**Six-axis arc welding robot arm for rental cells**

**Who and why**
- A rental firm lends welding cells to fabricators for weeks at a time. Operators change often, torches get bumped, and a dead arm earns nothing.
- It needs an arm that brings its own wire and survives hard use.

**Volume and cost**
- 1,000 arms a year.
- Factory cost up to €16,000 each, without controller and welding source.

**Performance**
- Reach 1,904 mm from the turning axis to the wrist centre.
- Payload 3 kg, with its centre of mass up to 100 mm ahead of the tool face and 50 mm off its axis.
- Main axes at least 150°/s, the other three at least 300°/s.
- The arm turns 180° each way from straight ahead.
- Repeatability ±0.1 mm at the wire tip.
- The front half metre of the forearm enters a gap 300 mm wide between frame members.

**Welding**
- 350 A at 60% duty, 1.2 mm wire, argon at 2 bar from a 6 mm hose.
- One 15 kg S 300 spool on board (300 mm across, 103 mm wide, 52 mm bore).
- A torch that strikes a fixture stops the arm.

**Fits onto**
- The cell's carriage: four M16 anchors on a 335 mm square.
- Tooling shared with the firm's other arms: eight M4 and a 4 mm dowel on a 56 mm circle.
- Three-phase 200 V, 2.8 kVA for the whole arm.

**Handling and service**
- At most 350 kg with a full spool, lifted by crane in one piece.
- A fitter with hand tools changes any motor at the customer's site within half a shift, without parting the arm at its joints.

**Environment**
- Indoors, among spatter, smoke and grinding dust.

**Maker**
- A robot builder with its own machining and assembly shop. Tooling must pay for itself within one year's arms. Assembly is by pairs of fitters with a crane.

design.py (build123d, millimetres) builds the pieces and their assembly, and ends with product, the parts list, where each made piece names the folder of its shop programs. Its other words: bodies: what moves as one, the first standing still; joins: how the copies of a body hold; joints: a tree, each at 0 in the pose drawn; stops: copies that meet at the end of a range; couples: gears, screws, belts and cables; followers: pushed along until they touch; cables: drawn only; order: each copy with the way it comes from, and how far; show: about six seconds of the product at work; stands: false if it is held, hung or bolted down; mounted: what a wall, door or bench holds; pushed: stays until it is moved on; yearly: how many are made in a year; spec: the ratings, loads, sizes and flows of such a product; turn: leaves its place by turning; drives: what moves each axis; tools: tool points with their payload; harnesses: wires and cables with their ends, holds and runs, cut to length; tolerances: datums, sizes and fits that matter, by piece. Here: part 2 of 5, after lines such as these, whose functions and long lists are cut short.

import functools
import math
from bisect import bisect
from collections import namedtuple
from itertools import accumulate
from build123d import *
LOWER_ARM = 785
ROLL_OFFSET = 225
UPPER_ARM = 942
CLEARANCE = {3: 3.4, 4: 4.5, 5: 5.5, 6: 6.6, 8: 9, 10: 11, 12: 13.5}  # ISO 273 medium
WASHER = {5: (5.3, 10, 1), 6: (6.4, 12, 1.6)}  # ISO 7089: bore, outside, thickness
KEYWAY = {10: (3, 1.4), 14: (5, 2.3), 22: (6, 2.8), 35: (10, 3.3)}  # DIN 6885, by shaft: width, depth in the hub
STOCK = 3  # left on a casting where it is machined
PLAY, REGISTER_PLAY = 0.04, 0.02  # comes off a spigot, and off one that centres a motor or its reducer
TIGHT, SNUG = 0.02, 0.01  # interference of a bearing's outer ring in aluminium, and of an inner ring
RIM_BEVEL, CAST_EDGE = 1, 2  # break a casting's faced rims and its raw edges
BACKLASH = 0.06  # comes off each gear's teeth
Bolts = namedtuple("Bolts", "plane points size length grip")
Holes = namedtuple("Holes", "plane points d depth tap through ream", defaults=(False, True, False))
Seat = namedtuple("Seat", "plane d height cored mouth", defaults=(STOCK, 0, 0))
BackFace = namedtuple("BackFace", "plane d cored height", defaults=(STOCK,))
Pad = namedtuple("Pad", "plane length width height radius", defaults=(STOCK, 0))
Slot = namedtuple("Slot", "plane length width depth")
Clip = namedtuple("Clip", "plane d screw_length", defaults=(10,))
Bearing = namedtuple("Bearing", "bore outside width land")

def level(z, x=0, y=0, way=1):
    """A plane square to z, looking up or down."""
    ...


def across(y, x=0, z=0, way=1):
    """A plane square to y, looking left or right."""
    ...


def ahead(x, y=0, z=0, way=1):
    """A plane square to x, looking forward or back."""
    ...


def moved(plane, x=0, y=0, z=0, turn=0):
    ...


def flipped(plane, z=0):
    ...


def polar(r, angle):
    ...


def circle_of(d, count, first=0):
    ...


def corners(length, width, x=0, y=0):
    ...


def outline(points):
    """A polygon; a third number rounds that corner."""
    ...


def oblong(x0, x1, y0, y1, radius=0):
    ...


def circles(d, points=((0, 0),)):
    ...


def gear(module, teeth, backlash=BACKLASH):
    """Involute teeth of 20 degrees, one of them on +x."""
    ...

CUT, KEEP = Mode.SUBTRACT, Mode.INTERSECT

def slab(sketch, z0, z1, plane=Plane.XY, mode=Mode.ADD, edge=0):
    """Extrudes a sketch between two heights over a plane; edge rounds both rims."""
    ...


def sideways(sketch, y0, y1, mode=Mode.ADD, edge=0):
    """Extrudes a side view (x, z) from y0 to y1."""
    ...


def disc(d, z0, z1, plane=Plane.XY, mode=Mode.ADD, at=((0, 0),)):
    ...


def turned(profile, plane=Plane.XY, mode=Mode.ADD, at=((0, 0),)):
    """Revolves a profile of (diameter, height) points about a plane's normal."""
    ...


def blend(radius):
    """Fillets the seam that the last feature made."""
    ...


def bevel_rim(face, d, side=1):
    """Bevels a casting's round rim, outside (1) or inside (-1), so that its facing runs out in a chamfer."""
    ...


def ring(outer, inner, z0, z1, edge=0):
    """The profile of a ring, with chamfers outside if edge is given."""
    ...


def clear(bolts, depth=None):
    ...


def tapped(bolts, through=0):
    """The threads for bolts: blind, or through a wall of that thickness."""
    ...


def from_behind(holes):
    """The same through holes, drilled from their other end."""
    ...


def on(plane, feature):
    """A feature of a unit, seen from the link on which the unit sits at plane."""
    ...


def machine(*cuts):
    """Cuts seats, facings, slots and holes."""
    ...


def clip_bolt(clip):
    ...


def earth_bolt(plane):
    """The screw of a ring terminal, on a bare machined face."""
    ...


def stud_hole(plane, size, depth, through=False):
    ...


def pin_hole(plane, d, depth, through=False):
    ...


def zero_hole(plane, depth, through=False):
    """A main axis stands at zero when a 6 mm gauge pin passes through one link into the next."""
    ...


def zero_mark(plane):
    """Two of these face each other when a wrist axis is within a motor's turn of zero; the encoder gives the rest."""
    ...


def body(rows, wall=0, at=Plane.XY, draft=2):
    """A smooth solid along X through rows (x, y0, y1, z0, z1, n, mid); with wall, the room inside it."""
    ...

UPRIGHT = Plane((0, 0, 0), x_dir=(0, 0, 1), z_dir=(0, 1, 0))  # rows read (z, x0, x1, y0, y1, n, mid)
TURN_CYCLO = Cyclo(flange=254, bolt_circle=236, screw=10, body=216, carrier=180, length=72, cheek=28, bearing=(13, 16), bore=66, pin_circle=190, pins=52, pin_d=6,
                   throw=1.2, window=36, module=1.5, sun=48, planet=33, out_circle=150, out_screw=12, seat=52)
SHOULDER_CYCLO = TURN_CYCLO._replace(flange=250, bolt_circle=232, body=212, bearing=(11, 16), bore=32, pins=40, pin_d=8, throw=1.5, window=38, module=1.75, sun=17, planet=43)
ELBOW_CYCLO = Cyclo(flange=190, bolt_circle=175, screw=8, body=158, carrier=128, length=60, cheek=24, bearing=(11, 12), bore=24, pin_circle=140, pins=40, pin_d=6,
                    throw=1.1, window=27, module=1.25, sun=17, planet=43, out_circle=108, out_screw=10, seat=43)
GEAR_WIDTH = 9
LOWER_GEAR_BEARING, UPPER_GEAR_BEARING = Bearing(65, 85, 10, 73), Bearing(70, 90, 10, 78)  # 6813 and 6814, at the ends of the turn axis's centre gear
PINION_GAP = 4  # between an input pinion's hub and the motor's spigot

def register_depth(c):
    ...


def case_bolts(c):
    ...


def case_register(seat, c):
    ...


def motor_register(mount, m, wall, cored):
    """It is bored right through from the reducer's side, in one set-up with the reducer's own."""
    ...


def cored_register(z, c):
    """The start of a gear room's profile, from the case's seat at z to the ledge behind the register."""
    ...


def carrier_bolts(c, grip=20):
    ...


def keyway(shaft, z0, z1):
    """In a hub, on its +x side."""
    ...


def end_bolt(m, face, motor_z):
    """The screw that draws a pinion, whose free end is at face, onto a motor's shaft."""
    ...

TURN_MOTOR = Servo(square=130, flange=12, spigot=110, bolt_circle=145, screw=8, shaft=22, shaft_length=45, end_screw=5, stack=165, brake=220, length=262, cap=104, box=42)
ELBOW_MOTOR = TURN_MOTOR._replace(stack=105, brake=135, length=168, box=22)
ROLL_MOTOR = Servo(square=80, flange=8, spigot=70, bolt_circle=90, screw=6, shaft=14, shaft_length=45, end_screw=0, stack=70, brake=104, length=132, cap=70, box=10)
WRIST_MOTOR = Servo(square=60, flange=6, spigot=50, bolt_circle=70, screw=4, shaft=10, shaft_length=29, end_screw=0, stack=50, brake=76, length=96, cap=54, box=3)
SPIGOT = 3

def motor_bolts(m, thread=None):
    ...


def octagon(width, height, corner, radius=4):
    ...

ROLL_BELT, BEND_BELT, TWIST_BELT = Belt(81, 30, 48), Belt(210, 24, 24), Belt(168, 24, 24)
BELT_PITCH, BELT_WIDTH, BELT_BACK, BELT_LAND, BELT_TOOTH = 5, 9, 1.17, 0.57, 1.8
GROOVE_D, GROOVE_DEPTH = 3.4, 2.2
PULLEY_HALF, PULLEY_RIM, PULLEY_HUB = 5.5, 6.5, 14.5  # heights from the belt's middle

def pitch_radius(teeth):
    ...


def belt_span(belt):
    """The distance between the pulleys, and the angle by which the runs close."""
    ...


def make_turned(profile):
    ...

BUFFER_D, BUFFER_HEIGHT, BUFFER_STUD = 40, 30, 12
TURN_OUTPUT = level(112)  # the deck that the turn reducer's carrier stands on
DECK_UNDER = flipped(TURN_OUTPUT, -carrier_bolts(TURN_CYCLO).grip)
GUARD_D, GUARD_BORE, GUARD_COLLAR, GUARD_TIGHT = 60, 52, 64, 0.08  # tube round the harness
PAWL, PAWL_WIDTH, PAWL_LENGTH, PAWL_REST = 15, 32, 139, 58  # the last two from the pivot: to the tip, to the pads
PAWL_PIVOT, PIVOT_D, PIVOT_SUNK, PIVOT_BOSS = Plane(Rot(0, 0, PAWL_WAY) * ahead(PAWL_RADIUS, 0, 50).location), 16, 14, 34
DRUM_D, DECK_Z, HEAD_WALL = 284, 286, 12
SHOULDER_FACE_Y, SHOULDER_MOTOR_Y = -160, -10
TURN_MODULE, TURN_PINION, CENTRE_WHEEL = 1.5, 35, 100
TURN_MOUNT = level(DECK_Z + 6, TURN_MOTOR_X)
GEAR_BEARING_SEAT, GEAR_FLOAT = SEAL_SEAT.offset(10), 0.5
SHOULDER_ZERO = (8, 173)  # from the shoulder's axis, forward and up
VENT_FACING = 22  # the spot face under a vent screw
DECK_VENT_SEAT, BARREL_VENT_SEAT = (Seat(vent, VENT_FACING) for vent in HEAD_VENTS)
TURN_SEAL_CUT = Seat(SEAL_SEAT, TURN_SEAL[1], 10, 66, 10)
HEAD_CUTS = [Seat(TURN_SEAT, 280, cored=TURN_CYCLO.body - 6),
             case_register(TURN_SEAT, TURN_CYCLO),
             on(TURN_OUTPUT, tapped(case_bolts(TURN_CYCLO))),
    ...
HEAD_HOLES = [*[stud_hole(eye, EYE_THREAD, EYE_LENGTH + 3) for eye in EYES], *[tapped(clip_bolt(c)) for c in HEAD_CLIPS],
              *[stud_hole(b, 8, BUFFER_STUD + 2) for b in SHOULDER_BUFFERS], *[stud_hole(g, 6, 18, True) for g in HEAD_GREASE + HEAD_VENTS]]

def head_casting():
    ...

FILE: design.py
def make_turning_head():
    with BuildPart() as head:
        add(head_casting())
        machine(*HEAD_CUTS, TURN_SEAL_CUT, BARREL_VENT_SEAT, *HEAD_HOLES)
    return head.part


# ---------------------------------------------------------------- Lower arm
ARM_PARTING, ARM_INNER, ARM_WALL = -180, -125, 8
BEAM = [(60, -108, 100, -226, ARM_INNER, 6, ARM_PARTING), (150, -90, 92, -226, ARM_INNER, 6, ARM_PARTING), (250, -70, 90, -224, ARM_INNER, 6, ARM_PARTING),
        (400, -52, 90, -222, ARM_INNER, 6, ARM_PARTING), (520, -44, 90, -220, ARM_INNER, 6, ARM_PARTING), (630, -46, 90, -218, ARM_INNER, 6, ARM_PARTING),
        (760, -72, 86, -216, ARM_INNER, 6, ARM_PARTING)]
ELBOW_FACE_Y = -150
# each carrier has a crank, and so a gap between its screws for the harness, toward the beam
SHOULDER_OUTPUT = moved(across(SHOULDER_FACE_Y), turn=-90)
ELBOW_OUTPUT = moved(across(ELBOW_FACE_Y, 0, LOWER_ARM), turn=90)
Hub = namedtuple("Hub", "output cyclo d mouth depth")  # mouth: the opening under the cover; depth: from the carrier to the cover
SHOULDER_HUB, ELBOW_HUB = Hub(SHOULDER_OUTPUT, SHOULDER_CYCLO, 280, 184, 76), Hub(ELBOW_OUTPUT, ELBOW_CYCLO, 192, 138, 76)
HUB_COVER = 2.5
ARM_BOSSES = [(x, z) for z, xs in ((235, (-40, 68)), (530, (-18, 68))) for x in xs]  # tapped for the user's equipment
ARM_CLIPS = [Clip(across(-230, 50, z, -1), 14) for z in (210, 600)]
ELBOW_ZERO = (0, -114)  # from the elbow's axis, forward and up
ELBOW_ZERO_BOSS = across(ARM_INNER + 10, ELBOW_ZERO[0], LOWER_ARM + ELBOW_ZERO[1])
SHOULDER_ZERO_PAD = across(ARM_INNER + 10, 12, 188)
ARM_DRAINS = [flipped(hub.output, -10) for hub in (SHOULDER_HUB, ELBOW_HUB)]


def cover_face(hub):
    return flipped(hub.output, -hub.depth)


def cover_bolts(hub):
    return Bolts(Plane.XY.offset(HUB_COVER), circle_of(hub.mouth + 16, 4, 45), 5, 12, HUB_COVER)


ARM_EARTH = earth_bolt(moved(flipped(SHOULDER_OUTPUT, -carrier_bolts(SHOULDER_CYCLO).grip), *polar(SHOULDER_CYCLO.out_circle / 2, 120)))
ARM_CUTS = [*[cut for hub in (SHOULDER_HUB, ELBOW_HUB) for cut in (
                Seat(hub.output.offset(4), hub.cyclo.carrier + 26, cored=hub.cyclo.carrier - 6),
                Seat(hub.output, hub.cyclo.carrier, 4, 0, 4),
                Seat(cover_face(hub), hub.mouth + 44, cored=hub.mouth),
                Seat(flipped(hub.output, -carrier_bolts(hub.cyclo).grip), hub.mouth - 6, cored=hub.cyclo.out_circle - 36),
                on(hub.output, clear(carrier_bolts(hub.cyclo))),
                on(cover_face(hub), tapped(cover_bolts(hub), 18)))], tapped(ARM_EARTH),
            *[cut for drain in ARM_DRAINS for cut in (Seat(drain, 16, 2), stud_hole(drain, 6, 10 + STOCK, True))],
            zero_hole(across(ARM_INNER + 10, *SHOULDER_ZERO), 10), zero_hole(ELBOW_ZERO_BOSS, 10)]
ARM_HOLES = [Holes(across(ARM_INNER + 3), [(x, -z) for x, z in ARM_BOSSES], 8, 8, True, False), *[tapped(clip_bolt(c), 24) for c in ARM_CLIPS]]


@functools.cache
def arm_pattern():
    """The lower arm's outside, drafted from its parting."""
    with BuildPart() as arm:
        add(body(BEAM, at=UPRIGHT))
        parting = ARM_PARTING - SHOULDER_FACE_Y
        turned([(0, -70), (SHOULDER_HUB.d - 4, -70, 22), (SHOULDER_HUB.d, parting - 2), (SHOULDER_HUB.d, parting + 2), (SHOULDER_HUB.d - 4, 48, 4), (0, 48)], SHOULDER_OUTPUT)
        blend(8)
        turned([(0, -70), (ELBOW_HUB.d - 3, -70, 8), (ELBOW_HUB.d, ARM_PARTING - ELBOW_FACE_Y), (ELBOW_HUB.d - 3, 3), (0, 3)], ELBOW_OUTPUT)
        for hub in (SHOULDER_HUB, ELBOW_HUB):
            c = hub.cyclo
            turned([(0, -hub.depth - STOCK), (hub.mouth + 32, -hub.depth - STOCK), (hub.mouth + 36, -66), (0, -66)], hub.output)
            turned([(0, STOCK), (c.carrier - 7, STOCK), (c.carrier - 6, 4 + STOCK), (c.carrier + 18, 4 + STOCK), (c.carrier + 22, 1), (c.flange + 6, 1, 6), (c.flange + 10, 50), (0, 50)], hub.output, CUT)
        turned([(0, -14), (26, -14), (20, 0), (0, 0)], across(ARM_INNER + 3), at=[(x, -z) for x, z in ARM_BOSSES])
        blend(2)
        turned([(0, -14), (22, -14), (18, 0), (0, 0)], ELBOW_ZERO_BOSS)
        for clip in ARM_CLIPS:
            turned([(0, -16), (30, -16), (24, 0), (0, 0)], clip.plane)
        with BuildSketch(SHOULDER_ZERO_PAD.offset(-14)):
            RectangleRounded(44, 56, 8)
        extrude(amount=14, taper=10)
    return arm.part


@functools.cache
def arm_core():
    with BuildPart() as core:
        add(body(BEAM, ARM_WALL, at=UPRIGHT))
        disc(24, -16, 0, across(ARM_INNER + 3), CUT, [(x, -z) for x, z in ARM_BOSSES])
        for hub in (SHOULDER_HUB, ELBOW_HUB):
            c, floor = hub.cyclo, -carrier_bolts(hub.cyclo).grip - STOCK
            turned([(0, -hub.depth - STOCK), (hub.mouth, -hub.depth - STOCK), (hub.mouth, 14 - hub.depth), (hub.d - 24, 14 - hub.depth, 14), (hub.d - 24, -8), (0, -8)], hub.output)
            turned([(0, -12), (c.out_circle - 40, -12, 4), (c.out_circle - 26, floor), (c.out_circle + 22, floor), (c.out_circle + 28, -12, 4), (c.flange + 26, -12, 12), (c.flange + 28, 60), (0, 60)], hub.output, CUT)
    return core.part


def make_lower_arm():
    with BuildPart() as arm:
        add(arm_pattern())
        add(arm_core(), mode=CUT)
        machine(*ARM_CUTS, *ARM_HOLES)
    return arm.part


# ---------------------------------------------------------------- Elbow casing
CASING_WALL, CASING_NEAR, CASING_FAR = 8, 50, -62
ELBOW_BARREL_D, ELBOW_WELL_D, ELBOW_MOTOR_Y = 200, 182, -30
ELBOW_CASE = across(ELBOW_FACE_Y)
ELBOW_SEAT = flipped(ELBOW_CASE, ELBOW_CYCLO.seat)
ELBOW_MOUNT = moved(across(ELBOW_MOTOR_Y), turn=180)
GUSSET = [(20, -92), (100, -86, 60), (214, -20, 70), (214, 170), (120, 170), (102, 84, 20), (20, 60)]
ROLL_AXIS = ahead(0, 0, ROLL_OFFSET)
ROLL_HOUSING_D, ROLL_REAR, ROLL_NECK, ROLL_SEAT_X, ROLL_NOSE = 200, 128, 184, 236, 256
ROLL_SEAT = ROLL_AXIS.offset(ROLL_SEAT_X)
# strain wave unit, size 40 with a hollow shaft; z = 0 is its seat
ROLL_FLANGE, ROLL_BODY, ROLL_OUTPUT_D, ROLL_OUTPUT_Z, ROLL_BORE, ROLL_INPUT_D, ROLL_INPUT_Z = 175, 140, 118, 30, 46, 64, -48
ROLL_CASE_BOLTS = Bolts(Plane.XY.offset(14), circle_of(158, 12, 15), 6, 25, 14)
ROLL_MOTOR_WAY = -54  # from the roll axis
ROLL_MOTOR_AT = polar(belt_span(ROLL_BELT)[0], ROLL_MOTOR_WAY)
ROLL_MOTOR_X, ROLL_BELT_X, BLOCK = 98, 139, 94
ROLL_MOUNT = moved(flipped(moved(ROLL_AXIS, *ROLL_MOTOR_AT), ROLL_MOTOR_X), turn=90)
# one size under the motor's holes, which leaves 0.8 each way to tension the belt
ROLL_MOTOR_BOLTS = Bolts(level(ROLL_MOTOR.flange + WASHER[5][2]), motor_bolts(ROLL_MOTOR).points, 5, 20, ROLL_MOTOR.flange + WASHER[5][2])
BELT_COVER_FACE = flipped(ROLL_AXIS, ROLL_REAR)
BELT_COVER_BOLTS = Bolts(Plane.XY.offset(2), [polar(89, a) for a in (-15, -65, -115, -165)], 5, 12, 2)
ROLL_STOP_BOLTS = Bolts(ROLL_AXIS.offset(ROLL_NOSE + 8), [(-14, -102), (14, -102)], 6, 20, 8)
ROLL_ZERO = level(ROLL_OFFSET + ROLL_HOUSING_D / 2 + 6, 212)
FEEDER_PAD = level(103, -78, -32)
BRACKET_BOLTS = Bolts(FEEDER_PAD.offset(6), corners(48, 44, -8), 8, 20, 6)
ELBOW_STOPS = Bolts(ELBOW_SEAT.offset(BUFFER_HEIGHT), [(166, 99), (-12, 141)], 12, 50, BUFFER_HEIGHT)
CASING_CLIPS = [Clip(moved(ahead(84, -96, 169, -1), turn=-90), 20), Clip(moved(ahead(84, -96, 230, -1), turn=90), 14)]
CASING_GREASE, CASING_VENT = (Plane(across(-66).location * Rot(0, 0, angle) * ahead(ELBOW_BARREL_D / 2 + 2).location) for angle in (125, 180))
CASING_CUTS = [Seat(ELBOW_SEAT, ELBOW_BARREL_D + 4, cored=ELBOW_CYCLO.body - 6),
               case_register(ELBOW_SEAT, ELBOW_CYCLO), zero_hole(moved(ELBOW_SEAT, *ELBOW_ZERO, -2), 14, True),
               on(ELBOW_CASE, tapped(case_bolts(ELBOW_CYCLO))),
               Seat(ELBOW_MOUNT, 174, cored=104),
               motor_register(ELBOW_MOUNT, ELBOW_MOTOR, 14, 104),
               on(ELBOW_MOUNT, tapped(motor_bolts(ELBOW_MOTOR), 14)),
               Seat(ROLL_AXIS.offset(ROLL_NOSE), 240, cored=ROLL_FLANGE),
               Seat(ROLL_SEAT, ROLL_FLANGE + 3, cored=ROLL_BODY - 6),
               Seat(ROLL_SEAT.offset(-15), ROLL_BODY, 15, ROLL_BODY - 6, 15),
               on(ROLL_SEAT, tapped(ROLL_CASE_BOLTS, 14)), tapped(ROLL_STOP_BOLTS),
               Pad(ROLL_MOUNT, ROLL_MOTOR.square - 2, 108, radius=32), Seat(CASING_VENT, VENT_FACING)]
CASING_HOLES = [on(BELT_COVER_FACE, tapped(BELT_COVER_BOLTS)), tapped(BRACKET_BOLTS, 16), on(ROLL_MOUNT, tapped(ROLL_MOTOR_BOLTS, 12)), tapped(ELBOW_STOPS),
                *[tapped(clip_bolt(c), 12) for c in CASING_CLIPS], *[stud_hole(plane, 6, 14, True) for plane in (CASING_GREASE, CASING_VENT)], zero_mark(ROLL_ZERO)]


def casing_rooms():
    """The belt room, and the hollow of the gusset that opens into it."""
    y, z = ROLL_MOTOR_AT
    half = BLOCK / 2 - CASING_WALL
    with BuildPart() as room:
        sideways(offset(outline(GUSSET), -CASING_WALL, mode=Mode.PRIVATE), CASING_FAR + CASING_WALL, CASING_NEAR - 2 - CASING_WALL, edge=4)
        disc(ELBOW_BARREL_D - 1, -120, 60, across(0), CUT)
        slab(circles(170) - circles(18, [(x, -y) for x, y in BELT_COVER_BOLTS.points]), ROLL_REAR, ROLL_NECK + 10, ROLL_AXIS)
        turned([(0, ROLL_REAR + 20), (184, ROLL_REAR + 20, 5), (184, ROLL_NECK - 14, 5), (170, ROLL_NECK - 6), (170, ROLL_NECK + 6), (184, ROLL_NECK + 14, 5), (184, ROLL_SEAT_X - 14, 5), (0, ROLL_SEAT_X - 14)], ROLL_AXIS)
        slab(oblong(y - half, y + half, z - half, z + half, 12), ROLL_MOTOR_X + 12, 202, ROLL_AXIS, edge=3)
    return room.part


@functools.cache
def casing_casting():
    far, (y, z) = ELBOW_SEAT.origin.Y, ROLL_MOTOR_AT
    with BuildPart() as casing:
        turned([(0, far - STOCK), (ELBOW_BARREL_D, far - STOCK), (ELBOW_BARREL_D, CASING_NEAR, 4), (0, CASING_NEAR)], across(0))
        bevel_rim(ELBOW_SEAT, ELBOW_BARREL_D)
        sideways(outline(GUSSET), CASING_FAR, CASING_NEAR - 2, edge=10)
        blend(6)
        turned([(0, ROLL_REAR), (ROLL_HOUSING_D, ROLL_REAR, 4), (ROLL_HOUSING_D, ROLL_NECK - 6, 5), (ROLL_HOUSING_D - 15, ROLL_NECK, 3), (ROLL_HOUSING_D, ROLL_NECK + 6, 5),
                (ROLL_HOUSING_D, ROLL_NOSE + STOCK, 6), (0, ROLL_NOSE + STOCK)], ROLL_AXIS)
        slab(oblong(y - BLOCK / 2, y + BLOCK / 2, z - BLOCK / 2, z + BLOCK / 2, 20), ROLL_MOTOR_X + 1, 210, ROLL_AXIS, edge=5)
        blend(2.5)
        slab(octagon(ROLL_MOTOR.square - 4, ROLL_MOTOR.square - 4, 9) - oblong(-16, 16, -40, 40) - oblong(-40, 40, -16, 16), -4, STOCK, ROLL_MOUNT)
        slab(oblong(-26, 26, -112, -90, 8), ROLL_NOSE - 26, ROLL_NOSE + STOCK, ROLL_AXIS)  # lug for the roll stop
        turned([(0, -10), (28, -10), (24, 6, 3), (0, 6)], ROLL_ZERO.offset(-6))  # boss for the zeroing mark
        slab(outline([(-16, 22), (-9, -10, 8), (9, -10, 8), (16, 22)]), -16, -2, moved(ELBOW_SEAT, *ELBOW_ZERO), edge=CAST_EDGE)  # lug for the zeroing pin
        # the feeder's table on two webs
        slab(oblong(-46, 50, -36, 36, 8), -16, 0, FEEDER_PAD, edge=CAST_EDGE)
        for web in (-65, -7):
            sideways(outline([(-120, 90), (-86, 40), (-40, 80), (-40, 90)]), web, web + CASING_WALL, edge=CAST_EDGE)
        # the wing that carries the elbow's stops and the cable clips
        sideways(outline([(-22, 90), (60, 70), (187, 76, 16), (187, 122, 16), (100, 172, 10), (-36, 172, 20)]), -72, -60, edge=CAST_EDGE + 0.5)
        slab(outline([(-64, 110), (-106, 140, 10), (-106, 240, 9), (-86, 240, 9), (-64, 168)]), 84, 96, Plane.YZ, edge=CAST_EDGE)
        turned([(0, -40), (36, -40), (32, 0), (0, 0)], ELBOW_SEAT, at=ELBOW_STOPS.points)
        slab(oblong(-20, 0, 94, 134), -40, -4, ELBOW_SEAT)
        disc(18, -8, 0, CASING_GREASE)
        disc(18, -8, STOCK, CASING_VENT)
        add(casing_rooms(), mode=CUT)
        disc(ROLL_MOTOR.spigot + 3, -14, STOCK, ROLL_MOUNT, CUT)  # the spigot's play tensions the belt
        slab(oblong(-24, 24, -22, 12, 10), 80, 104, mode=CUT)  # window for the elbow motor's cables
        turned([(0, ROLL_SEAT_X - 20), (ROLL_BODY - 6, ROLL_SEAT_X - 20), (ROLL_BODY - 6, ROLL_SEAT_X + STOCK), (174, ROLL_SEAT_X + STOCK), (175, ROLL_SEAT_X - 1), (182, ROLL_SEAT_X - 1, 2),
                (183, ROLL_NOSE + STOCK), (0, ROLL_NOSE + STOCK)], ROLL_AXIS, CUT)
        bevel_rim(ROLL_AXIS.offset(ROLL_NOSE), 183, -1)
        turned([*cored_register(far, ELBOW_CYCLO), (182, far + register_depth(ELBOW_CYCLO) + 6, 6), (182, ELBOW_MOTOR_Y - 14, 6), (104, ELBOW_MOTOR_Y - 14),
                (104, ELBOW_MOTOR_Y + STOCK), (170, ELBOW_MOTOR_Y + STOCK), (171, ELBOW_MOTOR_Y - 1), (ELBOW_WELL_D - 2, ELBOW_MOTOR_Y - 1, 3), (ELBOW_WELL_D, CASING_NEAR - RIM_BEVEL),
                (ELBOW_WELL_D + 2 * RIM_BEVEL, CASING_NEAR), (0, CASING_NEAR)], across(0), CUT)
    return casing.part


def make_elbow_casing():
    with BuildPart() as casing:
        add(casing_casting())
        machine(*CASING_CUTS, *CASING_HOLES)
    return casing.part


# ---------------------------------------------------------------- Fork
FORK_FACE, FORK_ROOT, FORK_WALL = ROLL_SEAT_X + ROLL_OUTPUT_Z, 274, 5
PRONG_INNER, TRAY_FLOOR, PAD_Y, PRONG_OUTER, COVER_HEIGHT, COVER_WALL = 72, 78, 82, 108, 16, 3.5
TIP_R, COVER_REAR, COVER_COUNTERBORE = 52, 318, 9
TOP_LINE = [(430, 2), (580, 3), (760, 27), (UPPER_ARM - 8, 51.4)]
BOTTOM_LINE = [(430, -100), (620, -103), (780, -84), (UPPER_ARM + 10, -51)]
HUMP = [(FORK_ROOT, -78, 78, -80, 68, 3, -20), (286, -94, 94, -88, 80, 3, -20), (320, -103, 103, -90, 82, 3.2, -20),
        (420, -104, 104, -90, 72, 3.4, -25), (480, -104, 104, -90, 38, 4, -35), (545, -104, 104, -90, -4, 5, -45)]
TUNNEL_END, BELLY_TOP, BELLY_END, BRIDGE = 410, -20, 650, (706, 783)  # the bridge ends short, where the wrist passes at 135 degrees
TUNNEL_FLOOR, TIE_X = -54, 316
TRAY_COVE = 6.5
# The belly is shut against dust: the wrist wires enter by a grommet in its rear wall, and plugs close the driver's holes in its front wall
BELLY_REAR, BELLY_WINDOW = ahead(346, 0, -39.5), (72, 23, 8)
GROMMET_EYE, WRIST_HARNESS_D = (0, -3), 12
BELLY_FRONT, DRIVER_HOLE = ahead(BELLY_END + 1), 14
RIB_Y, RIB_WIDTH, RIB_LOW, RIB_END = 42, 56, -120, 560
WRIST_BELT_Y, WRIST_MOTOR_Z = 104, -58
ROOT_WALL, ROOT_BORE = 17, 64
FORK_BOLTS = Bolts(ahead(FORK_FACE + ROOT_WALL + WASHER[6][2]), circle_of(88, 10, 18), 6, 30, ROOT_WALL + WASHER[6][2])
# The register centres the fork. The dowel is bonded into the reducer with retaining compound, and stands in a radial slot, so that it fixes only the angle
FORK_DOWEL, FORK_DOWEL_D, FORK_DOWEL_LENGTH, FORK_DOWEL_SUNK = (44, 0), 6, 20, 13
FORK_SLOT = Slot(ahead(FORK_FACE, *FORK_DOWEL, -1), FORK_DOWEL_D + 2, FORK_DOWEL_D + PLAY, FORK_DOWEL_LENGTH - FORK_DOWEL_SUNK + 1)
DRIVER_HOLES = Holes(BELLY_FRONT, [(y, z) for y, z in FORK_BOLTS.points if z < BELLY_TOP], DRIVER_HOLE, 20)
LINER_D, LINER_BORE, LINER_COLLAR = 44, 40, 74  # tube in the roll bore
ROLL_DOG = Bolts(ahead(FORK_FACE, way=-1), [(0, -80)], 8, 12, 0)
COVER_SCREWS = [(336, -84), (468, -94.5), (620, -96), (750, -82), (862, -62), (UPPER_ARM + TIP_R - 7, 0), (862, 34), (750, 18), (620, -1), (468, -6), (336, -12)]
MOTOR_PLATE, MOTOR_WINDOW = (98, 58, 4), (68, 63)
PLATE_SLOT_BOLTS = Bolts(Plane.XY.offset(MOTOR_PLATE[2]), corners(84, 40), 4, 12, MOTOR_PLATE[2])
# strain wave unit, size 17; z = 0 is its seat, the output looks to -z
BEND_FLANGE, BEND_BODY, BEND_OUTPUT_D = 78, 60, 40
BEND_SEAT, TRUNNION_SEAT = across(PAD_Y, UPPER_ARM), across(-PAD_Y, UPPER_ARM, way=-1)
BEND_CASE_BOLTS = Bolts(Plane.XY.offset(6), circle_of(69, 8, 22.5), 4, 16, 6)
TRUNNION_BEARING, TRUNNION_FLOAT = Bearing(50, 65, 7, 56), 0.6  # the reducer locates the yoke; this outer ring floats so far each way
TRUNNION_DEPTH = TRUNNION_BEARING.width + 2 * TRUNNION_FLOAT
RETAINER_BOLTS = Bolts(Plane.XY.offset(3), circle_of(73, 4, 45), 4, 12, 3)
BELLY_BOSS = level(-108, 532, -6, -1)


def wrist_motor_x(belt):
    return UPPER_ARM - math.sqrt(belt_span(belt)[0] ** 2 - WRIST_MOTOR_Z ** 2)


WRIST_MOUNTS = {1: across(PAD_Y, wrist_motor_x(BEND_BELT), WRIST_MOTOR_Z), -1: across(-PAD_Y, wrist_motor_x(TWIST_BELT), WRIST_MOTOR_Z, -1)}


def side_bolts(side):
    return Bolts(across(side * (PRONG_OUTER + 8), way=side), [(x, -side * z) for x, z in COVER_SCREWS], 4, 16, 8)


def side_face(side, way):
    return Pad(across(side * PRONG_OUTER, (FORK_ROOT + UPPER_ARM + TIP_R) / 2, -26, way), UPPER_ARM + TIP_R - FORK_ROOT + 10, 170)


FORK_CUTS = [*[cut for side, mount in WRIST_MOUNTS.items() for cut in (
                 side_face(side, side), tapped(side_bolts(side)),
                 Pad(mount, MOTOR_PLATE[0] + 6, MOTOR_PLATE[1] + 2, radius=7), on(mount, tapped(PLATE_SLOT_BOLTS, PAD_Y - PRONG_INNER)))],
             Seat(BEND_SEAT, BEND_FLANGE + 2, PRONG_OUTER - PAD_Y, BEND_BODY - 6), Seat(BEND_SEAT.offset(-11), BEND_BODY, 11, BEND_BODY - 6, 11),
             on(BEND_SEAT, tapped(BEND_CASE_BOLTS, PAD_Y - PRONG_INNER)),
             Seat(TRUNNION_SEAT, BEND_FLANGE + 5, PRONG_OUTER - PAD_Y, BEND_BODY - 6), Seat(TRUNNION_SEAT.offset(-11), BEND_BODY, 11, BEND_BODY - 6),
             Seat(TRUNNION_SEAT.offset(-TRUNNION_DEPTH), TRUNNION_BEARING.outside, TRUNNION_DEPTH, BEND_BODY, TRUNNION_DEPTH),
             on(TRUNNION_SEAT, tapped(RETAINER_BOLTS, PAD_Y - PRONG_INNER)),
             Seat(ahead(FORK_FACE - 2, way=-1), 136, cored=ROOT_BORE - 2), Seat(ahead(FORK_FACE, way=-1), ROLL_OUTPUT_D, 2, ROOT_BORE - 2, 2),
             Seat(ahead(FORK_FACE + 3, way=-1), LINER_COLLAR, 3, ROOT_BORE - 2, 3), BackFace(ahead(FORK_FACE + ROOT_WALL, way=-1), 104, ROOT_BORE),
             clear(FORK_BOLTS, ROOT_WALL)._replace(plane=ahead(FORK_FACE, way=-1)), FORK_SLOT,
             Seat(moved(ROLL_DOG.plane, *ROLL_DOG.points[0]), 20), tapped(ROLL_DOG)]
FORK_HOLES = [DRIVER_HOLES, zero_mark(level(HUMP[2][4], HUMP[2][0])), zero_mark(ahead(UPPER_ARM + TIP_R, PRONG_INNER + 4))]


@functools.cache
def prong_outline(rear, inset=0):
    """A prong from the side: a band that rises from the belly to the round tip."""
    top, bottom = [(x, z - inset) for x, z in TOP_LINE], [(x, z + inset) for x, z in BOTTOM_LINE]
    with BuildSketch() as band:
        with BuildLine():
            Spline(*top, tangents=[(1, 0), (1, 0.15)])
            ThreePointArc(top[-1], (UPPER_ARM + TIP_R - inset, 0), bottom[-1])
            Spline(*bottom, tangents=[(1, -0.03), (1, 0.2)])
            Polyline(top[0], (rear + inset, top[0][1]), (rear + inset, bottom[0][1] + 0.03 * (bottom[0][0] - rear - inset)), bottom[0])
        make_face()
        fillet(band.vertices().group_by(Axis.X)[0], 30 - inset)
    return band.sketch


def belly_ribs(inset, mode):
    side = outline([(FORK_ROOT + 2 + inset, -50), (FORK_ROOT + 2 + inset, RIB_LOW + 3 + inset, 50 - inset), (RIB_END - 50, RIB_LOW + inset, 60), (RIB_END + 10 - 2 * inset, -84), (RIB_END - 2 * inset, -50)])
    for y in (-RIB_Y, RIB_Y):
        sideways(side, y - RIB_WIDTH / 2 + inset, y + RIB_WIDTH / 2 - inset, mode, edge=13 - inset)
        if not inset:
            blend(5)


def bridge():
    """The skin that joins the prongs under the torch cable, with a window behind it and an arch before it."""
    with BuildPart() as skin:
        sideways(oblong(BELLY_END - 1, 850, -140, -40) - prong_outline(FORK_ROOT + 1, 7), -110, 110)
        for x0, x1, radius in ((BELLY_END, BRIDGE[0], 24), (BRIDGE[1], 1100, 34)):
            slab(oblong(x0, x1, -PRONG_INNER, PRONG_INNER, radius), -140, 0, mode=CUT)
    return skin.part


def cable_way():
    """The tunnel through the root, the trough over the belly, and the gap between the prongs."""
    root, rear = FORK_FACE + ROOT_WALL - 1, BELLY_REAR.origin.X
    with BuildPart() as way:
        add(body(HUMP, FORK_WALL + 1))
        slab(oblong(root, 600, -PRONG_INNER + 0.5, PRONG_INNER - 0.5), -100, 100, mode=KEEP)
        with BuildPart(mode=Mode.ADD):
            add(body(HUMP, FORK_WALL + 1))
            slab(oblong(root, 600, -110, 110), 3, 100, mode=KEEP)
        slab(outline([(TUNNEL_END, -PRONG_INNER, 60), (1100, -PRONG_INNER), (1100, PRONG_INNER), (TUNNEL_END, PRONG_INNER, 60)]), -130, 100)
        sideways(outline([(200, TUNNEL_FLOOR), (rear, TUNNEL_FLOOR), (rear, BELLY_TOP, 5), (BELLY_END, BELLY_TOP, 25), (BELLY_END, -140), (200, -140)]), -110, 110, CUT)
        add(bridge(), mode=CUT)
    return way.part


def belly_room():
    rear, under = BELLY_REAR.origin.X + FORK_WALL, TUNNEL_FLOOR - FORK_WALL
    with BuildPart() as room:
        sideways(prong_outline(FORK_ROOT + 6, FORK_WALL), -PRONG_INNER, PRONG_INNER)
        belly_ribs(FORK_WALL, Mode.ADD)
        sideways(outline([(FORK_ROOT + 14, under), (rear, under, 4), (rear, BELLY_TOP - FORK_WALL), (BELLY_END - FORK_WALL, BELLY_TOP - FORK_WALL, 20), (BELLY_END - FORK_WALL, -140), (FORK_ROOT + 14, -140)]), -110, 110, KEEP)
        slab(oblong(TIE_X - 13, TIE_X + 13, -23, 23, 8), under - 15, under + 1, mode=CUT)  # wall round the cable tie's way
    return room.part


def prong_roots():
    """Each belt tray goes on under the skin as far as the root wall, so that the prong ends in a box of even walls."""
    wall, rear = FORK_WALL + 1, FORK_ROOT + 1
    (x, low), (_, high), y = COVER_SCREWS[0], COVER_SCREWS[-1], PRONG_OUTER - wall
    with BuildPart() as room:
        sideways(prong_outline(rear, wall) & outline([(rear, -110), (x - wall, -110), (x - wall, low + wall, 5), (x, low + wall), (x, high - wall), (x - wall, high - wall, 5), (x - wall, 10), (rear, 10)]), -y, y)
        slab(oblong(rear + wall, TUNNEL_END, -y, y, 28) - oblong(rear, TUNNEL_END, -TRAY_FLOOR, TRAY_FLOOR), -110, 10, mode=KEEP)
    return room.part


def tray_cove(side):
    """Fills the corner between a belt tray's floor and wall, so that the melt can feed the screw bosses and pads from the root."""
    rim = lambda height, inset: Plane.XZ.offset(-side * (TRAY_FLOOR + height)) * prong_outline(FORK_ROOT + 1, inset)
    with BuildPart() as cove:
        sideways(prong_outline(FORK_ROOT + 1, 3), *sorted((side * (TRAY_FLOOR - 1), side * (TRAY_FLOOR + TRAY_COVE + 1))))
        loft([rim(-1, FORK_WALL + TRAY_COVE + 2), rim(TRAY_COVE + 1, FORK_WALL)], ruled=True, mode=CUT)
    return cove.part


def belly_window(wider):
    width, height, radius = BELLY_WINDOW
    return oblong(-width / 2 - wider, width / 2 + wider, -height / 2 - wider, height / 2 + wider, radius + wider)


def make_belly_grommet():
    with BuildPart() as grommet:
        slab(belly_window(2.5), -2, 0)
        slab(belly_window(0), 0, FORK_WALL)
        slab(belly_window(1), FORK_WALL, FORK_WALL + 1.5)
        disc(WRIST_HARNESS_D, -2, FORK_WALL + 1.5, mode=CUT, at=[GROMMET_EYE])
        slab(oblong(-0.05, 0.05, -20, GROMMET_EYE[1]), -2, FORK_WALL + 1.5, mode=CUT)
    return grommet.part


def make_hole_plug():
    d = DRIVER_HOLE
    return make_turned([(0, 0), (d - 3, 0), (d - 3, -8), (d - 1, -8), (d + 0.2, -6), (d + 0.2, 0), (d + 4, 0), (d + 4, 1.5, 1), (0, 1.5)])

@functools.cache
def fork_casting():
    wide = PRONG_OUTER + STOCK
    tray = prong_outline(COVER_REAR, FORK_WALL + 1) - circles(12, COVER_SCREWS)
    with BuildPart() as fork:
        sideways(prong_outline(FORK_ROOT + 1), -wide, wide)
        slab(outline([(FORK_ROOT, -wide - 1, 36), (1100, -wide - 1), (1100, wide + 1), (FORK_ROOT, wide + 1, 36)]), -130, 100, mode=KEEP)
        add(body(HUMP))
        belly_ribs(0, Mode.ADD)
        disc(130, FORK_FACE - 2 - STOCK, FORK_ROOT + 4, Plane.YZ)
        add(cable_way(), mode=CUT)
        disc(18, -26, STOCK, ROLL_DOG.plane, at=ROLL_DOG.points)
        turned([(0, -11), (32, -11), (30, 0, 2), (0, 0)], BELLY_BOSS)
        add(belly_room(), mode=CUT)
        add(prong_roots(), mode=CUT)
        disc(102, FORK_FACE + 8, FORK_FACE + ROOT_WALL + STOCK, Plane.YZ)
        disc(ROOT_BORE, 250, FORK_FACE + ROOT_WALL + STOCK, Plane.YZ, CUT)
        slab(belly_window(0), 0, FORK_WALL, BELLY_REAR, CUT)
        slab(oblong(-38, 38, -56, BELLY_TOP - 4, 8), -12, 0, BELLY_FRONT)
        # the way of a cable tie under a bar of the floor
        slab(oblong(-18, 18, TUNNEL_FLOOR - 15, TUNNEL_FLOOR + 6, 4) - oblong(-8, 8, TUNNEL_FLOOR - FORK_WALL, TUNNEL_FLOOR), TIE_X - 8, TIE_X + 8, Plane.YZ, CUT)
        for side, mount in WRIST_MOUNTS.items():
            sideways(tray, *sorted((side * TRAY_FLOOR, side * wide)), CUT)
            add(tray_cove(side))
            slab(oblong(-MOTOR_PLATE[0] / 2, MOTOR_PLATE[0] / 2, -27, 27, 6), -6, STOCK, mount)
            slab(oblong(-MOTOR_WINDOW[0] / 2, MOTOR_WINDOW[0] / 2, -MOTOR_WINDOW[1] / 2, MOTOR_WINDOW[1] / 2, 4), -12, STOCK, mount, CUT)
            other = WRIST_MOUNTS[-side].origin.X
            sideways(oblong(other - 32, other + 32, -86, -30, 10), *sorted((side * 70, side * 80)), CUT)  # hand hole to the other motor's leads
            tip = across(side * PAD_Y, UPPER_ARM, way=side)
            disc(94, -6, STOCK, tip)
            disc(BEND_BODY - 6, -12, STOCK, tip, CUT)
    return fork.part


def make_fork():
    with BuildPart() as fork:
        add(fork_casting())
        machine(*FORK_CUTS, *FORK_HOLES)
    return fork.part


def side_cover_cuts(side):
    bolts = side_bolts(side)
    return [side_face(side, -side)._replace(height=1.5), *[Seat(moved(bolts.plane, x, y), COVER_COUNTERBORE, COVER_HEIGHT - 8) for x, y in bolts.points], from_behind(clear(bolts))]


def cover_dish(side, low, top, inset, radius):
    """A drafted dish on the prong's outline, with a rounded rim."""
    steps = [(low, 0), (top - radius, 0.3)] + [(top - radius + radius * math.sin(a), 0.3 + radius * (1 - math.cos(a))) for a in (math.pi / 8, math.pi / 4, 3 * math.pi / 8, math.pi / 2)]
    return Solid.make_loft([(Plane.XZ.offset(-side * (PRONG_OUTER + h)) * prong_outline(COVER_REAR, inset + more)).face().outer_wire() for h, more in steps], ruled=True)


@functools.cache
def side_cover_casting(side):
    with BuildPart() as room:
        add(cover_dish(side, -2, COVER_HEIGHT - COVER_WALL, COVER_WALL + 1, 3))
        turned([(0, -3), (13, -3), (14, COVER_HEIGHT), (0, COVER_HEIGHT)], side_bolts(side).plane.offset(-8), CUT, side_bolts(side).points)
    with BuildPart() as cover:
        add(cover_dish(side, -1.5, COVER_HEIGHT, 0, 7))
        add(room.part, mode=CUT)
    return cover.part


def make_side_cover(side):
    bolts, mouth = side_bolts(side), COVER_COUNTERBORE + 2 * RIM_BEVEL
    with BuildPart() as cover:
        add(side_cover_casting(side))
        machine(*side_cover_cuts(side))
        turned([(0, -mouth / 2), (mouth + 2, 1), (0, 1)], bolts.plane.offset(COVER_HEIGHT - bolts.grip), CUT, bolts.points)
    return cover.part


# ---------------------------------------------------------------- Wrist yoke
CHEEK_Y, CHEEK_D, COLUMN_D = 64, 58, 44
YOKE_BACK, YOKE_FACE, CAP_FACE = 105, 145, 170
YOKE_HEAD = (128, 108, 24)
TWIST_MODULE, TWIST_PINION, TWIST_WHEEL = 1, 19, 65
COLUMN_Y = TWIST_MODULE * (TWIST_PINION + TWIST_WHEEL) / 2
WRIST_BORE = 40
FLANGE_BEARING, FLANGE_BEARING_X = Bearing(60, 90, 13, 74), YOKE_FACE - 3
FLANGE_SEAL, SLEEVE_SEAL = (70, 90, 10), (42, 52, 4)  # the flange's sleeve lines the cable's way through the gear room
GEAR_ROOM_X, SLEEVE_X = 124, 117
# The twist shaft runs in an eccentric cartridge, which is turned until the spur gears have 0.02 of backlash, and then locked
REAR_BEARING, REAR_BEARING_X = Bearing(10, 22, 6, 13.8), 25  # 6900
FRONT_BEARING, FRONT_BEARING_X = Bearing(15, 24, 5, 17.9), 112  # 6802
CARTRIDGE_D, CARTRIDGE_END, ECCENTRIC, TWIST_BACKLASH = 30, 122, 0.15, 0.01
CARTRIDGE_SCREWS = [across(-COLUMN_Y - COLUMN_D / 2, x, ECCENTRIC, -1) for x in (66, 90)]
LEFT_CHEEK, RIGHT_CHEEK = across(CHEEK_Y), across(-CHEEK_Y, way=-1)
TWIST_AXIS, CARTRIDGE_AXIS = ahead(0, -COLUMN_Y), ahead(0, -COLUMN_Y, ECCENTRIC)
CHEEK_SEAT, CHEEK_WASHER = flipped(LEFT_CHEEK, -12), 2.5
CHEEK_BOLTS = Bolts(CHEEK_SEAT.offset(CHEEK_WASHER), circle_of(20, 6, 30), 5, 20, 10 + CHEEK_WASHER)
CHEEK_DOWEL, CHEEK_WASHER_HOLES = (15.5, 0), clear(CHEEK_BOLTS, CHEEK_WASHER)._replace(plane=level(CHEEK_WASHER))
WRIST_GREASE, WRIST_PLUGS = level(YOKE_HEAD[1] / 2, 131), [level(-YOKE_HEAD[1] / 2, 131, way=-1), level(CHEEK_D / 2, 0, -COLUMN_Y)]  # the last is the mitre room's
TRUNNION_PILOT = 30
TRUNNION_BOLTS = Bolts(Plane.XY.offset(PAD_Y - CHEEK_Y), [polar(20, a) for a in (70, 140, 220, 290)], 4, 25, PAD_Y - CHEEK_Y)
CAP_BOLTS = Bolts(ahead(CAP_FACE - 6), corners(92, 66), 5, 30, CAP_FACE - 6 - YOKE_FACE)
YOKE_CUTS = [Pad(ahead(YOKE_FACE), YOKE_HEAD[0] + 10, YOKE_HEAD[1] + 10),
             Seat(ahead(GEAR_ROOM_X), 72, YOKE_FACE - GEAR_ROOM_X, WRIST_BORE), Seat(ahead(FLANGE_BEARING_X - 2), 80, 5, 72),
             Seat(ahead(FLANGE_BEARING_X), FLANGE_BEARING.outside, 3, 80, 3), tapped(CAP_BOLTS),
             Seat(ahead(SLEEVE_X - 2), SLEEVE_SEAL[0] + 2, GEAR_ROOM_X - SLEEVE_X + 2, WRIST_BORE), Seat(ahead(GEAR_ROOM_X - SLEEVE_SEAL[2]), *SLEEVE_SEAL[1:], SLEEVE_SEAL[0], SLEEVE_SEAL[2]),
             Holes(CARTRIDGE_AXIS.offset(YOKE_FACE), [(0, 0)], 28, YOKE_FACE),
             Seat(CARTRIDGE_AXIS.offset(REAR_BEARING_X), CARTRIDGE_D, YOKE_FACE - REAR_BEARING_X, 28, YOKE_FACE - REAR_BEARING_X),
             Seat(LEFT_CHEEK, CHEEK_D + 6), Seat(LEFT_CHEEK.offset(-2), BEND_OUTPUT_D, 2, 0, 2), clear(CHEEK_BOLTS)._replace(plane=LEFT_CHEEK.offset(-2)), pin_hole(moved(LEFT_CHEEK, *CHEEK_DOWEL, -2), 5, 8),
             Seat(RIGHT_CHEEK, CHEEK_D + 6), Seat(RIGHT_CHEEK.offset(-COLUMN_D - 1), TRUNNION_PILOT, COLUMN_D + 1, 0, COLUMN_D + 1), on(RIGHT_CHEEK, tapped(TRUNNION_BOLTS)),
             Holes(CHEEK_SEAT.offset(2), [(0, 0)], TRUNNION_PILOT - 1, 2, through=False)]
YOKE_HOLES = [*[stud_hole(plane, 5, 8, True) for plane in CARTRIDGE_SCREWS], *[stud_hole(plane, 6, 19, True) for plane in (WRIST_GREASE, *WRIST_PLUGS)],
              zero_mark(across(COLUMN_Y + (COLUMN_D - 1) / 2, TIP_R + 4))]
CAP_GASKET, CAP_GAP = 1, 0.8  # the cap clamps the bearing's ring, and squeezes a gasket in the gap to the yoke
CAP_BACK = YOKE_FACE + CAP_GAP
CAP_CUTS = [Pad(ahead(CAP_BACK, way=-1), YOKE_HEAD[0] + 10, YOKE_HEAD[1] + 10, 2),
            Seat(ahead(FLANGE_BEARING_X + FLANGE_BEARING.width, way=-1), FLANGE_BEARING.outside, 10 - CAP_GAP, 80, 10 - CAP_GAP),
            Pad(ahead(CAP_FACE), YOKE_HEAD[0] + 10, YOKE_HEAD[1] + 10, 2), Seat(ahead(CAP_FACE - FLANGE_SEAL[2]), FLANGE_SEAL[1], FLANGE_SEAL[2], 80, FLANGE_SEAL[2]),
            *[Seat(moved(CAP_BOLTS.plane, x, y), 10, 6) for x, y in CAP_BOLTS.points], clear(CAP_BOLTS), zero_mark(ahead(CAP_FACE, 54))]


@functools.cache
def yoke_casting():
    with BuildPart() as yoke:
        slab(octagon(*YOKE_HEAD, 10), YOKE_BACK, YOKE_FACE + STOCK, Plane.YZ)
        fillet(yoke.edges().group_by(Axis.X)[0], 6)
        for side, cheek in ((1, LEFT_CHEEK), (-1, RIGHT_CHEEK)):
            disc(COLUMN_D - 1, 0, YOKE_BACK + 10, ahead(0, side * COLUMN_Y))
            blend(6)
            turned([(0, -COLUMN_D), (CHEEK_D, -COLUMN_D, 10), (CHEEK_D, STOCK), (0, STOCK)], cheek)
            blend(3)
        turned([(0, -COLUMN_D), (36, -COLUMN_D), (34, -14, 2), (0, -14)], LEFT_CHEEK, CUT)
        turned([(0, YOKE_BACK - 8), (WRIST_BORE, YOKE_BACK - 8), (WRIST_BORE + 1, GEAR_ROOM_X + STOCK), (66, GEAR_ROOM_X + STOCK), (66, YOKE_FACE + STOCK), (0, YOKE_FACE + STOCK)], Plane.YZ, CUT)
    return yoke.part


def make_yoke():
    with BuildPart() as yoke:
        add(yoke_casting())
        machine(*YOKE_CUTS, *YOKE_HOLES)
    return yoke.part


@functools.cache
def cap_casting():
    with BuildPart() as cap:
        extrude(ahead(CAP_BACK - 2) * octagon(*YOKE_HEAD, 10), amount=CAP_FACE - CAP_BACK + 4, taper=2)
        turned([(0, CAP_BACK - 2), (80, CAP_BACK - 2), (82, CAP_FACE + 2), (0, CAP_FACE + 2)], Plane.YZ, CUT)
    return cap.part


def make_cheek_washer():
    return make_drilled(ring(TRUNNION_PILOT - 1.4, 0, 0, CHEEK_WASHER), CHEEK_WASHER_HOLES)


def make_cap_gasket():
    """A narrow band round the bearing and the twist shaft's bore, with ears on two screws."""
    ears, shaft = [p for p in CAP_BOLTS.points if p[0] < 0], [(-COLUMN_Y, 0)]
    with BuildPart() as gasket:
        slab(circles(FLANGE_BEARING.outside + 10) + circles(CARTRIDGE_D + 10, shaft) + circles(18, ears), 0, CAP_GASKET)
        slab(circles(FLANGE_BEARING.outside + 2) + circles(CARTRIDGE_D + 2, shaft) + circles(CLEARANCE[CAP_BOLTS.size], ears), 0, CAP_GASKET, mode=CUT)
    return gasket.part


def make_wrist_cap():
    with BuildPart() as cap:
        add(cap_casting())
        machine(*CAP_CUTS)
    return cap.part


# ---------------------------------------------------------------- Turn drive
WHEEL_SEAT, WHEEL_WIDTH, WHEEL_BORE = 93, 14, 74  # heights over the turn reducer's output face
WHEEL_BOLTS = Bolts(Plane.XY.offset(WHEEL_WIDTH), circle_of(88, 6), 6, 22, WHEEL_WIDTH)
TURN_MOTOR_Z = TURN_MOUNT.origin.Z - TURN_OUTPUT.origin.Z
UPPER_BEARING_Z = GEAR_BEARING_SEAT.origin.Z - GEAR_FLOAT - UPPER_GEAR_BEARING.width - TURN_OUTPUT.origin.Z
LOWER_BEARING_Z = TURN_CYCLO.length - LOWER_GEAR_BEARING.width
PINION_FACE, PINION_BORE, PINION_WASHER = WHEEL_SEAT - 1, 18, 3
PINION_LENGTH, PINION_WIDTH = TURN_MOTOR_Z - SPIGOT - PINION_GAP - PINION_FACE - 5, WHEEL_WIDTH + 2
PINION_FLOOR = TURN_MOTOR_Z - TURN_MOTOR.shaft_length - PINION_FACE
WHEEL_TIP, PINION_TIP = TURN_MODULE * (CENTRE_WHEEL + 2), TURN_MODULE * (TURN_PINION + 2)
WHEEL_BLANK = [(WHEEL_BORE + 1, 0), (WHEEL_TIP, 0), (WHEEL_TIP, WHEEL_WIDTH), (WHEEL_BORE, WHEEL_WIDTH), (WHEEL_BORE, 0.5)]
PINION_BLANK = [(PINION_BORE, 0), (PINION_TIP, 0), (PINION_TIP, PINION_WIDTH), (36, PINION_WIDTH), (36, PINION_LENGTH - 1), (34, PINION_LENGTH), (TURN_MOTOR.shaft + 1, PINION_LENGTH),
                (TURN_MOTOR.shaft, PINION_LENGTH - 0.5), (TURN_MOTOR.shaft, PINION_FLOOR), (PINION_BORE, PINION_FLOOR)]
PINION_BOLT = end_bolt(TURN_MOTOR, PINION_FACE - PINION_WASHER, TURN_MOTOR_Z)
PAWL_EYE = Holes(level(PAWL), [(0, 0)], PIVOT_D + 0.1, PAWL)
GUARD_LENGTH = DECK_Z - 2 - DECK_UNDER.origin.Z
GUARD_TUBE = [(GUARD_BORE + 2, -GUARD_LENGTH), (GUARD_D - 2, -GUARD_LENGTH), (GUARD_D - PLAY, 2 - GUARD_LENGTH), (GUARD_D - PLAY, -21), (GUARD_D + GUARD_TIGHT, -19),
              (GUARD_D + GUARD_TIGHT, 0), (GUARD_COLLAR, 0), (GUARD_COLLAR, 4), (GUARD_BORE + 4, 4), (GUARD_BORE, 2), (GUARD_BORE, 1 - GUARD_LENGTH)]


def cut_teeth(module, teeth, z0, z1, backlash=BACKLASH):
    slab(circles(module * (teeth + 6)) - gear(module, teeth, backlash), z0, z1, mode=CUT)


def make_centre_gear():
    c = TURN_CYCLO
    with BuildPart() as centre:
        turned(ring(LOWER_GEAR_BEARING.bore, 0, LOWER_BEARING_Z, c.length + 1, 0.5))  # h5: it comes loose, and is pushed into the reducer by hand
        disc(LOWER_GEAR_BEARING.bore + 3, c.length, c.length + 0.5)
        slab(gear(c.module, c.sun), c.length + 0.5, c.length + GEAR_WIDTH + 2)
        disc(102, c.length + GEAR_WIDTH + 2, WHEEL_SEAT)
        disc(WHEEL_BORE - PLAY, WHEEL_SEAT, WHEEL_SEAT + WHEEL_WIDTH)
        disc(WHEEL_BORE - 0.5, WHEEL_SEAT, UPPER_BEARING_Z)
        turned(ring(UPPER_GEAR_BEARING.bore + SNUG, 0, WHEEL_SEAT, UPPER_BEARING_Z + UPPER_GEAR_BEARING.width, 0.5))
        disc(GUARD_D + 2, 0, UPPER_BEARING_Z + UPPER_GEAR_BEARING.width, mode=CUT)
        machine(on(level(WHEEL_SEAT), tapped(WHEEL_BOLTS, 10)))
    return centre.part


def make_centre_wheel():
    with BuildPart() as wheel:
        turned(WHEEL_BLANK)
        cut_teeth(TURN_MODULE, CENTRE_WHEEL, 0, WHEEL_WIDTH)
        machine(clear(WHEEL_BOLTS))
    return wheel.part


def make_turn_pinion():
    with BuildPart() as pinion:
        turned(PINION_BLANK)
        cut_teeth(TURN_MODULE, TURN_PINION, 0, PINION_WIDTH)
        keyway(TURN_MOTOR.shaft, 0, PINION_LENGTH)
    return pinion.part


def make_pinion_washer():
    return make_turned(ring(30, CLEARANCE[PINION_BOLT.size], -PINION_WASHER, 0))


def make_stop_pawl():
    with BuildPart() as pawl:
        with BuildSketch() as blank:
            Circle(PAWL_WIDTH / 2)
            Rectangle(PAWL_WIDTH, PAWL_LENGTH, align=(Align.CENTER, Align.MIN))
            fillet(blank.vertices().group_by(Axis.Y)[-1], 2)
        extrude(amount=PAWL)
        machine(PAWL_EYE)
    return pawl.part


def make_drilled(profile, *cuts):
    """A turned piece with holes."""
    with BuildPart() as piece:
        turned(profile)
        machine(*cuts)
    return piece.part


# ---------------------------------------------------------------- Roll drive
PULLEY_SEAT = ROLL_SEAT_X + ROLL_INPUT_Z - ROLL_BELT_X
ROLL_PULLEY_TIP = 2 * (pitch_radius(ROLL_BELT.driven) - BELT_LAND - 0.04)
ROLL_PULLEY_BOLTS = Bolts(flipped(Plane.XY, PULLEY_SEAT - 8), circle_of(55, 6), 4, 16, 8)
ROLL_PULLEY = [(64, -PULLEY_HALF), (ROLL_PULLEY_TIP, -PULLEY_HALF), (ROLL_PULLEY_TIP, PULLEY_HALF), (69.5, PULLEY_HALF), (69.5, PULLEY_SEAT + 3), (ROLL_INPUT_D + 1, PULLEY_SEAT + 3),
               (ROLL_INPUT_D, PULLEY_SEAT + 2.5), (ROLL_INPUT_D, PULLEY_SEAT), (ROLL_BORE, PULLEY_SEAT), (ROLL_BORE, PULLEY_SEAT - 8), (64, PULLEY_SEAT - 8)]
LINER_LENGTH = FORK_FACE - ROLL_REAR + 6
LINER = [(LINER_BORE + 2, -LINER_LENGTH), (LINER_D, -LINER_LENGTH), (LINER_D, 0), (LINER_COLLAR - 0.2, 0), (LINER_COLLAR - 0.2, 3), (LINER_BORE + 4, 3), (LINER_BORE, 1), (LINER_BORE, 2 - LINER_LENGTH)]
ROLL_STOP_HALF = 23  # degrees


def make_roll_housing():
    with BuildPart() as housing:
        turned([(ROLL_INPUT_D + 0.06, -40), (ROLL_BODY - 2, -40), (ROLL_BODY - PLAY, -39), (ROLL_BODY - PLAY, 0), (ROLL_FLANGE, 0), (ROLL_FLANGE, 14), (ROLL_BODY, 14), (ROLL_BODY, 26),
                (ROLL_OUTPUT_D + 0.04, 26), (ROLL_OUTPUT_D + 0.04, 22), (ROLL_OUTPUT_D + 10.04, 17), (ROLL_OUTPUT_D + 0.04, 12), (ROLL_OUTPUT_D + 0.04, -10), (102.1, -10), (102.1, -30), (ROLL_INPUT_D + 0.06, -30)])
        machine(clear(ROLL_CASE_BOLTS)._replace(d=7))
    return housing.part


def roll_output_threads():
    return Holes(level(ROLL_OUTPUT_Z), FORK_BOLTS.points, FORK_BOLTS.size, 14, True)


def make_roll_flexspline():
    d = ROLL_OUTPUT_D - PLAY
    with BuildPart() as output:
        turned([(100, -28), (102, -28), (102, 8), (d, 8), (d, 12), (d + 10, 17), (d, 22), (d, ROLL_OUTPUT_Z - 0.5), (d - 1, ROLL_OUTPUT_Z), (55.1, ROLL_OUTPUT_Z), (55.1, 8), (100, 8)])
        machine(roll_output_threads(), pin_hole(level(ROLL_OUTPUT_Z, *FORK_DOWEL), FORK_DOWEL_D + PLAY, FORK_DOWEL_SUNK))
    return output.part


def roll_input_threads():
    return Holes(flipped(Plane.XY, ROLL_INPUT_Z), ROLL_PULLEY_BOLTS.points, ROLL_PULLEY_BOLTS.size, 10, True)


def make_roll_wave_generator():
    with BuildPart() as shaft:
        turned([(ROLL_BORE, ROLL_INPUT_Z), (ROLL_INPUT_D - PLAY, ROLL_INPUT_Z), (ROLL_INPUT_D - PLAY, -29.9), (70, -29.9), (70, -27), (99.8, -27), (99.8, -12), (60, -12), (60, 7.9), (55, 7.9), (55, 28), (ROLL_BORE, 28)])
        machine(roll_input_threads())
    return shaft.part


def make_roll_pulley():
    with BuildPart() as pulley:
        turned(ROLL_PULLEY)
        with BuildSketch() as grooves:
            with PolarLocations(ROLL_PULLEY_TIP / 2 - GROOVE_DEPTH + 4, ROLL_BELT.driven):
                SlotOverall(8, GROOVE_D)
        extrude(amount=PULLEY_HALF, both=True, mode=CUT)
        machine(clear(ROLL_PULLEY_BOLTS))
    return pulley.part


def make_roll_stop():
    (x0, y0), (x1, y1) = polar(73, ROLL_STOP_HALF - 90), polar(118, ROLL_STOP_HALF - 90)
    with BuildPart() as stop:
        slab(outline([(x0, y0), (-x0, y0), (-x1, y1, 6), (0, -120, 100), (x1, y1, 6)]) - circles(148), 0, ROLL_STOP_BOLTS.grip)
        disc(CLEARANCE[6], 0, ROLL_STOP_BOLTS.grip, mode=CUT, at=ROLL_STOP_BOLTS.points)
    return stop.part


def make_belt_cover():
    y, z = ROLL_MOTOR_AT
    half = BLOCK / 2 + 1.5
    with BuildPart() as cover:
        slab(circles(194) - oblong(y - half, y + half, -z - half, -z + half, 21) - oblong(-100, y, 51, 100) - circles(LINER_D + 3), 0, BELT_COVER_BOLTS.grip)
        machine(clear(BELT_COVER_BOLTS))
    return cover.part


# ---------------------------------------------------------------- Wrist drives
BEND_OUTPUT_Z = CHEEK_Y - 2 - PAD_Y
GEARHEAD_LENGTH, GEARHEAD_RATIO, BEND_RATIO, ROLL_RATIO = 45, 15, 80, 50
WRIST_SHAFT = 10
BEND_MOTOR_BOLTS = motor_bolts(WRIST_MOTOR, MOTOR_PLATE[2])
TWIST_MOTOR_BOLTS = BEND_MOTOR_BOLTS._replace(plane=level(GEARHEAD_LENGTH + WRIST_MOTOR.flange), length=55, grip=GEARHEAD_LENGTH + WRIST_MOTOR.flange)
MITRE_MODULE, MITRE_TEETH, MITRE_BACK, MITRE_SCREW = 1.25, 20, 24.5, 17.5  # the last two from the cones' apex
MITRE_SHIM = 0.5  # behind each mitre gear; picked so that the pair has 0.03 of backlash
MITRE_BEARING = Bearing(10, 19, 5, 12.9)  # 6800
MITRE_BEARING_Z, MITRE_SEAT = (3, 25), MITRE_BEARING.outside - TIGHT / 4
TRUNNION_END, TRUNNION_FACE = 30, PAD_Y - CHEEK_Y
TRUNNION_SHOULDER = TRUNNION_FACE - TRUNNION_BEARING.width - TRUNNION_FLOAT
TRUNNION = [(20, -2.5), (TRUNNION_PILOT - 1, -2.5), (TRUNNION_PILOT - PLAY, -2), (TRUNNION_PILOT - PLAY, 0), (55, 0), (55, TRUNNION_SHOULDER), (50 + SNUG, TRUNNION_SHOULDER), (50 + SNUG, TRUNNION_FACE - 0.5),
            (49, TRUNNION_FACE), (28, TRUNNION_FACE), (28, TRUNNION_END), (20, TRUNNION_END), (MITRE_SEAT, TRUNNION_END - 0.5), (MITRE_SEAT, 25), (16, 25), (16, 8), (MITRE_SEAT, 8), (MITRE_SEAT, -2)]
MITRE_SHAFT = [(0, -11), (9, -11), (WRIST_SHAFT + SNUG, -10.5), (WRIST_SHAFT + SNUG, TRUNNION_END), (12.5, TRUNNION_END), (12.5, 33.5), (WRIST_SHAFT, 33.5), (WRIST_SHAFT, 54), (9, 54.5), (0, 54.5)]
PINION_X = (131, 141)
REAR_SHOULDER, FRONT_COLLAR = REAR_BEARING_X + REAR_BEARING.width, FRONT_BEARING_X + FRONT_BEARING.width
TWIST_SHAFT = [(0, 11), (9, 11), (WRIST_SHAFT + SNUG, 11.5), (WRIST_SHAFT + SNUG, REAR_SHOULDER), (13, REAR_SHOULDER), (13, FRONT_BEARING_X - 3), (FRONT_BEARING.bore + SNUG, FRONT_BEARING_X),
               (FRONT_BEARING.bore + SNUG, FRONT_COLLAR), (17.5, FRONT_COLLAR), (17.5, FRONT_COLLAR + 2), (16, FRONT_COLLAR + 2), (16, PINION_X[0]),
               (TWIST_MODULE * (TWIST_PINION + 2), PINION_X[0]), (TWIST_MODULE * (TWIST_PINION + 2), PINION_X[1]), (0, PINION_X[1])]
# A round-ended slot on a turned piece's +x side: its floor from the axis, its middle along the axis, its length
Keyseat = namedtuple("Keyseat", "floor middle length")
KEY, KEY_FLOOR = KEYWAY[WRIST_SHAFT][0], WRIST_SHAFT / 2 - 1.8
MITRE_KEY = Keyseat(KEY_FLOOR, 18, 10)
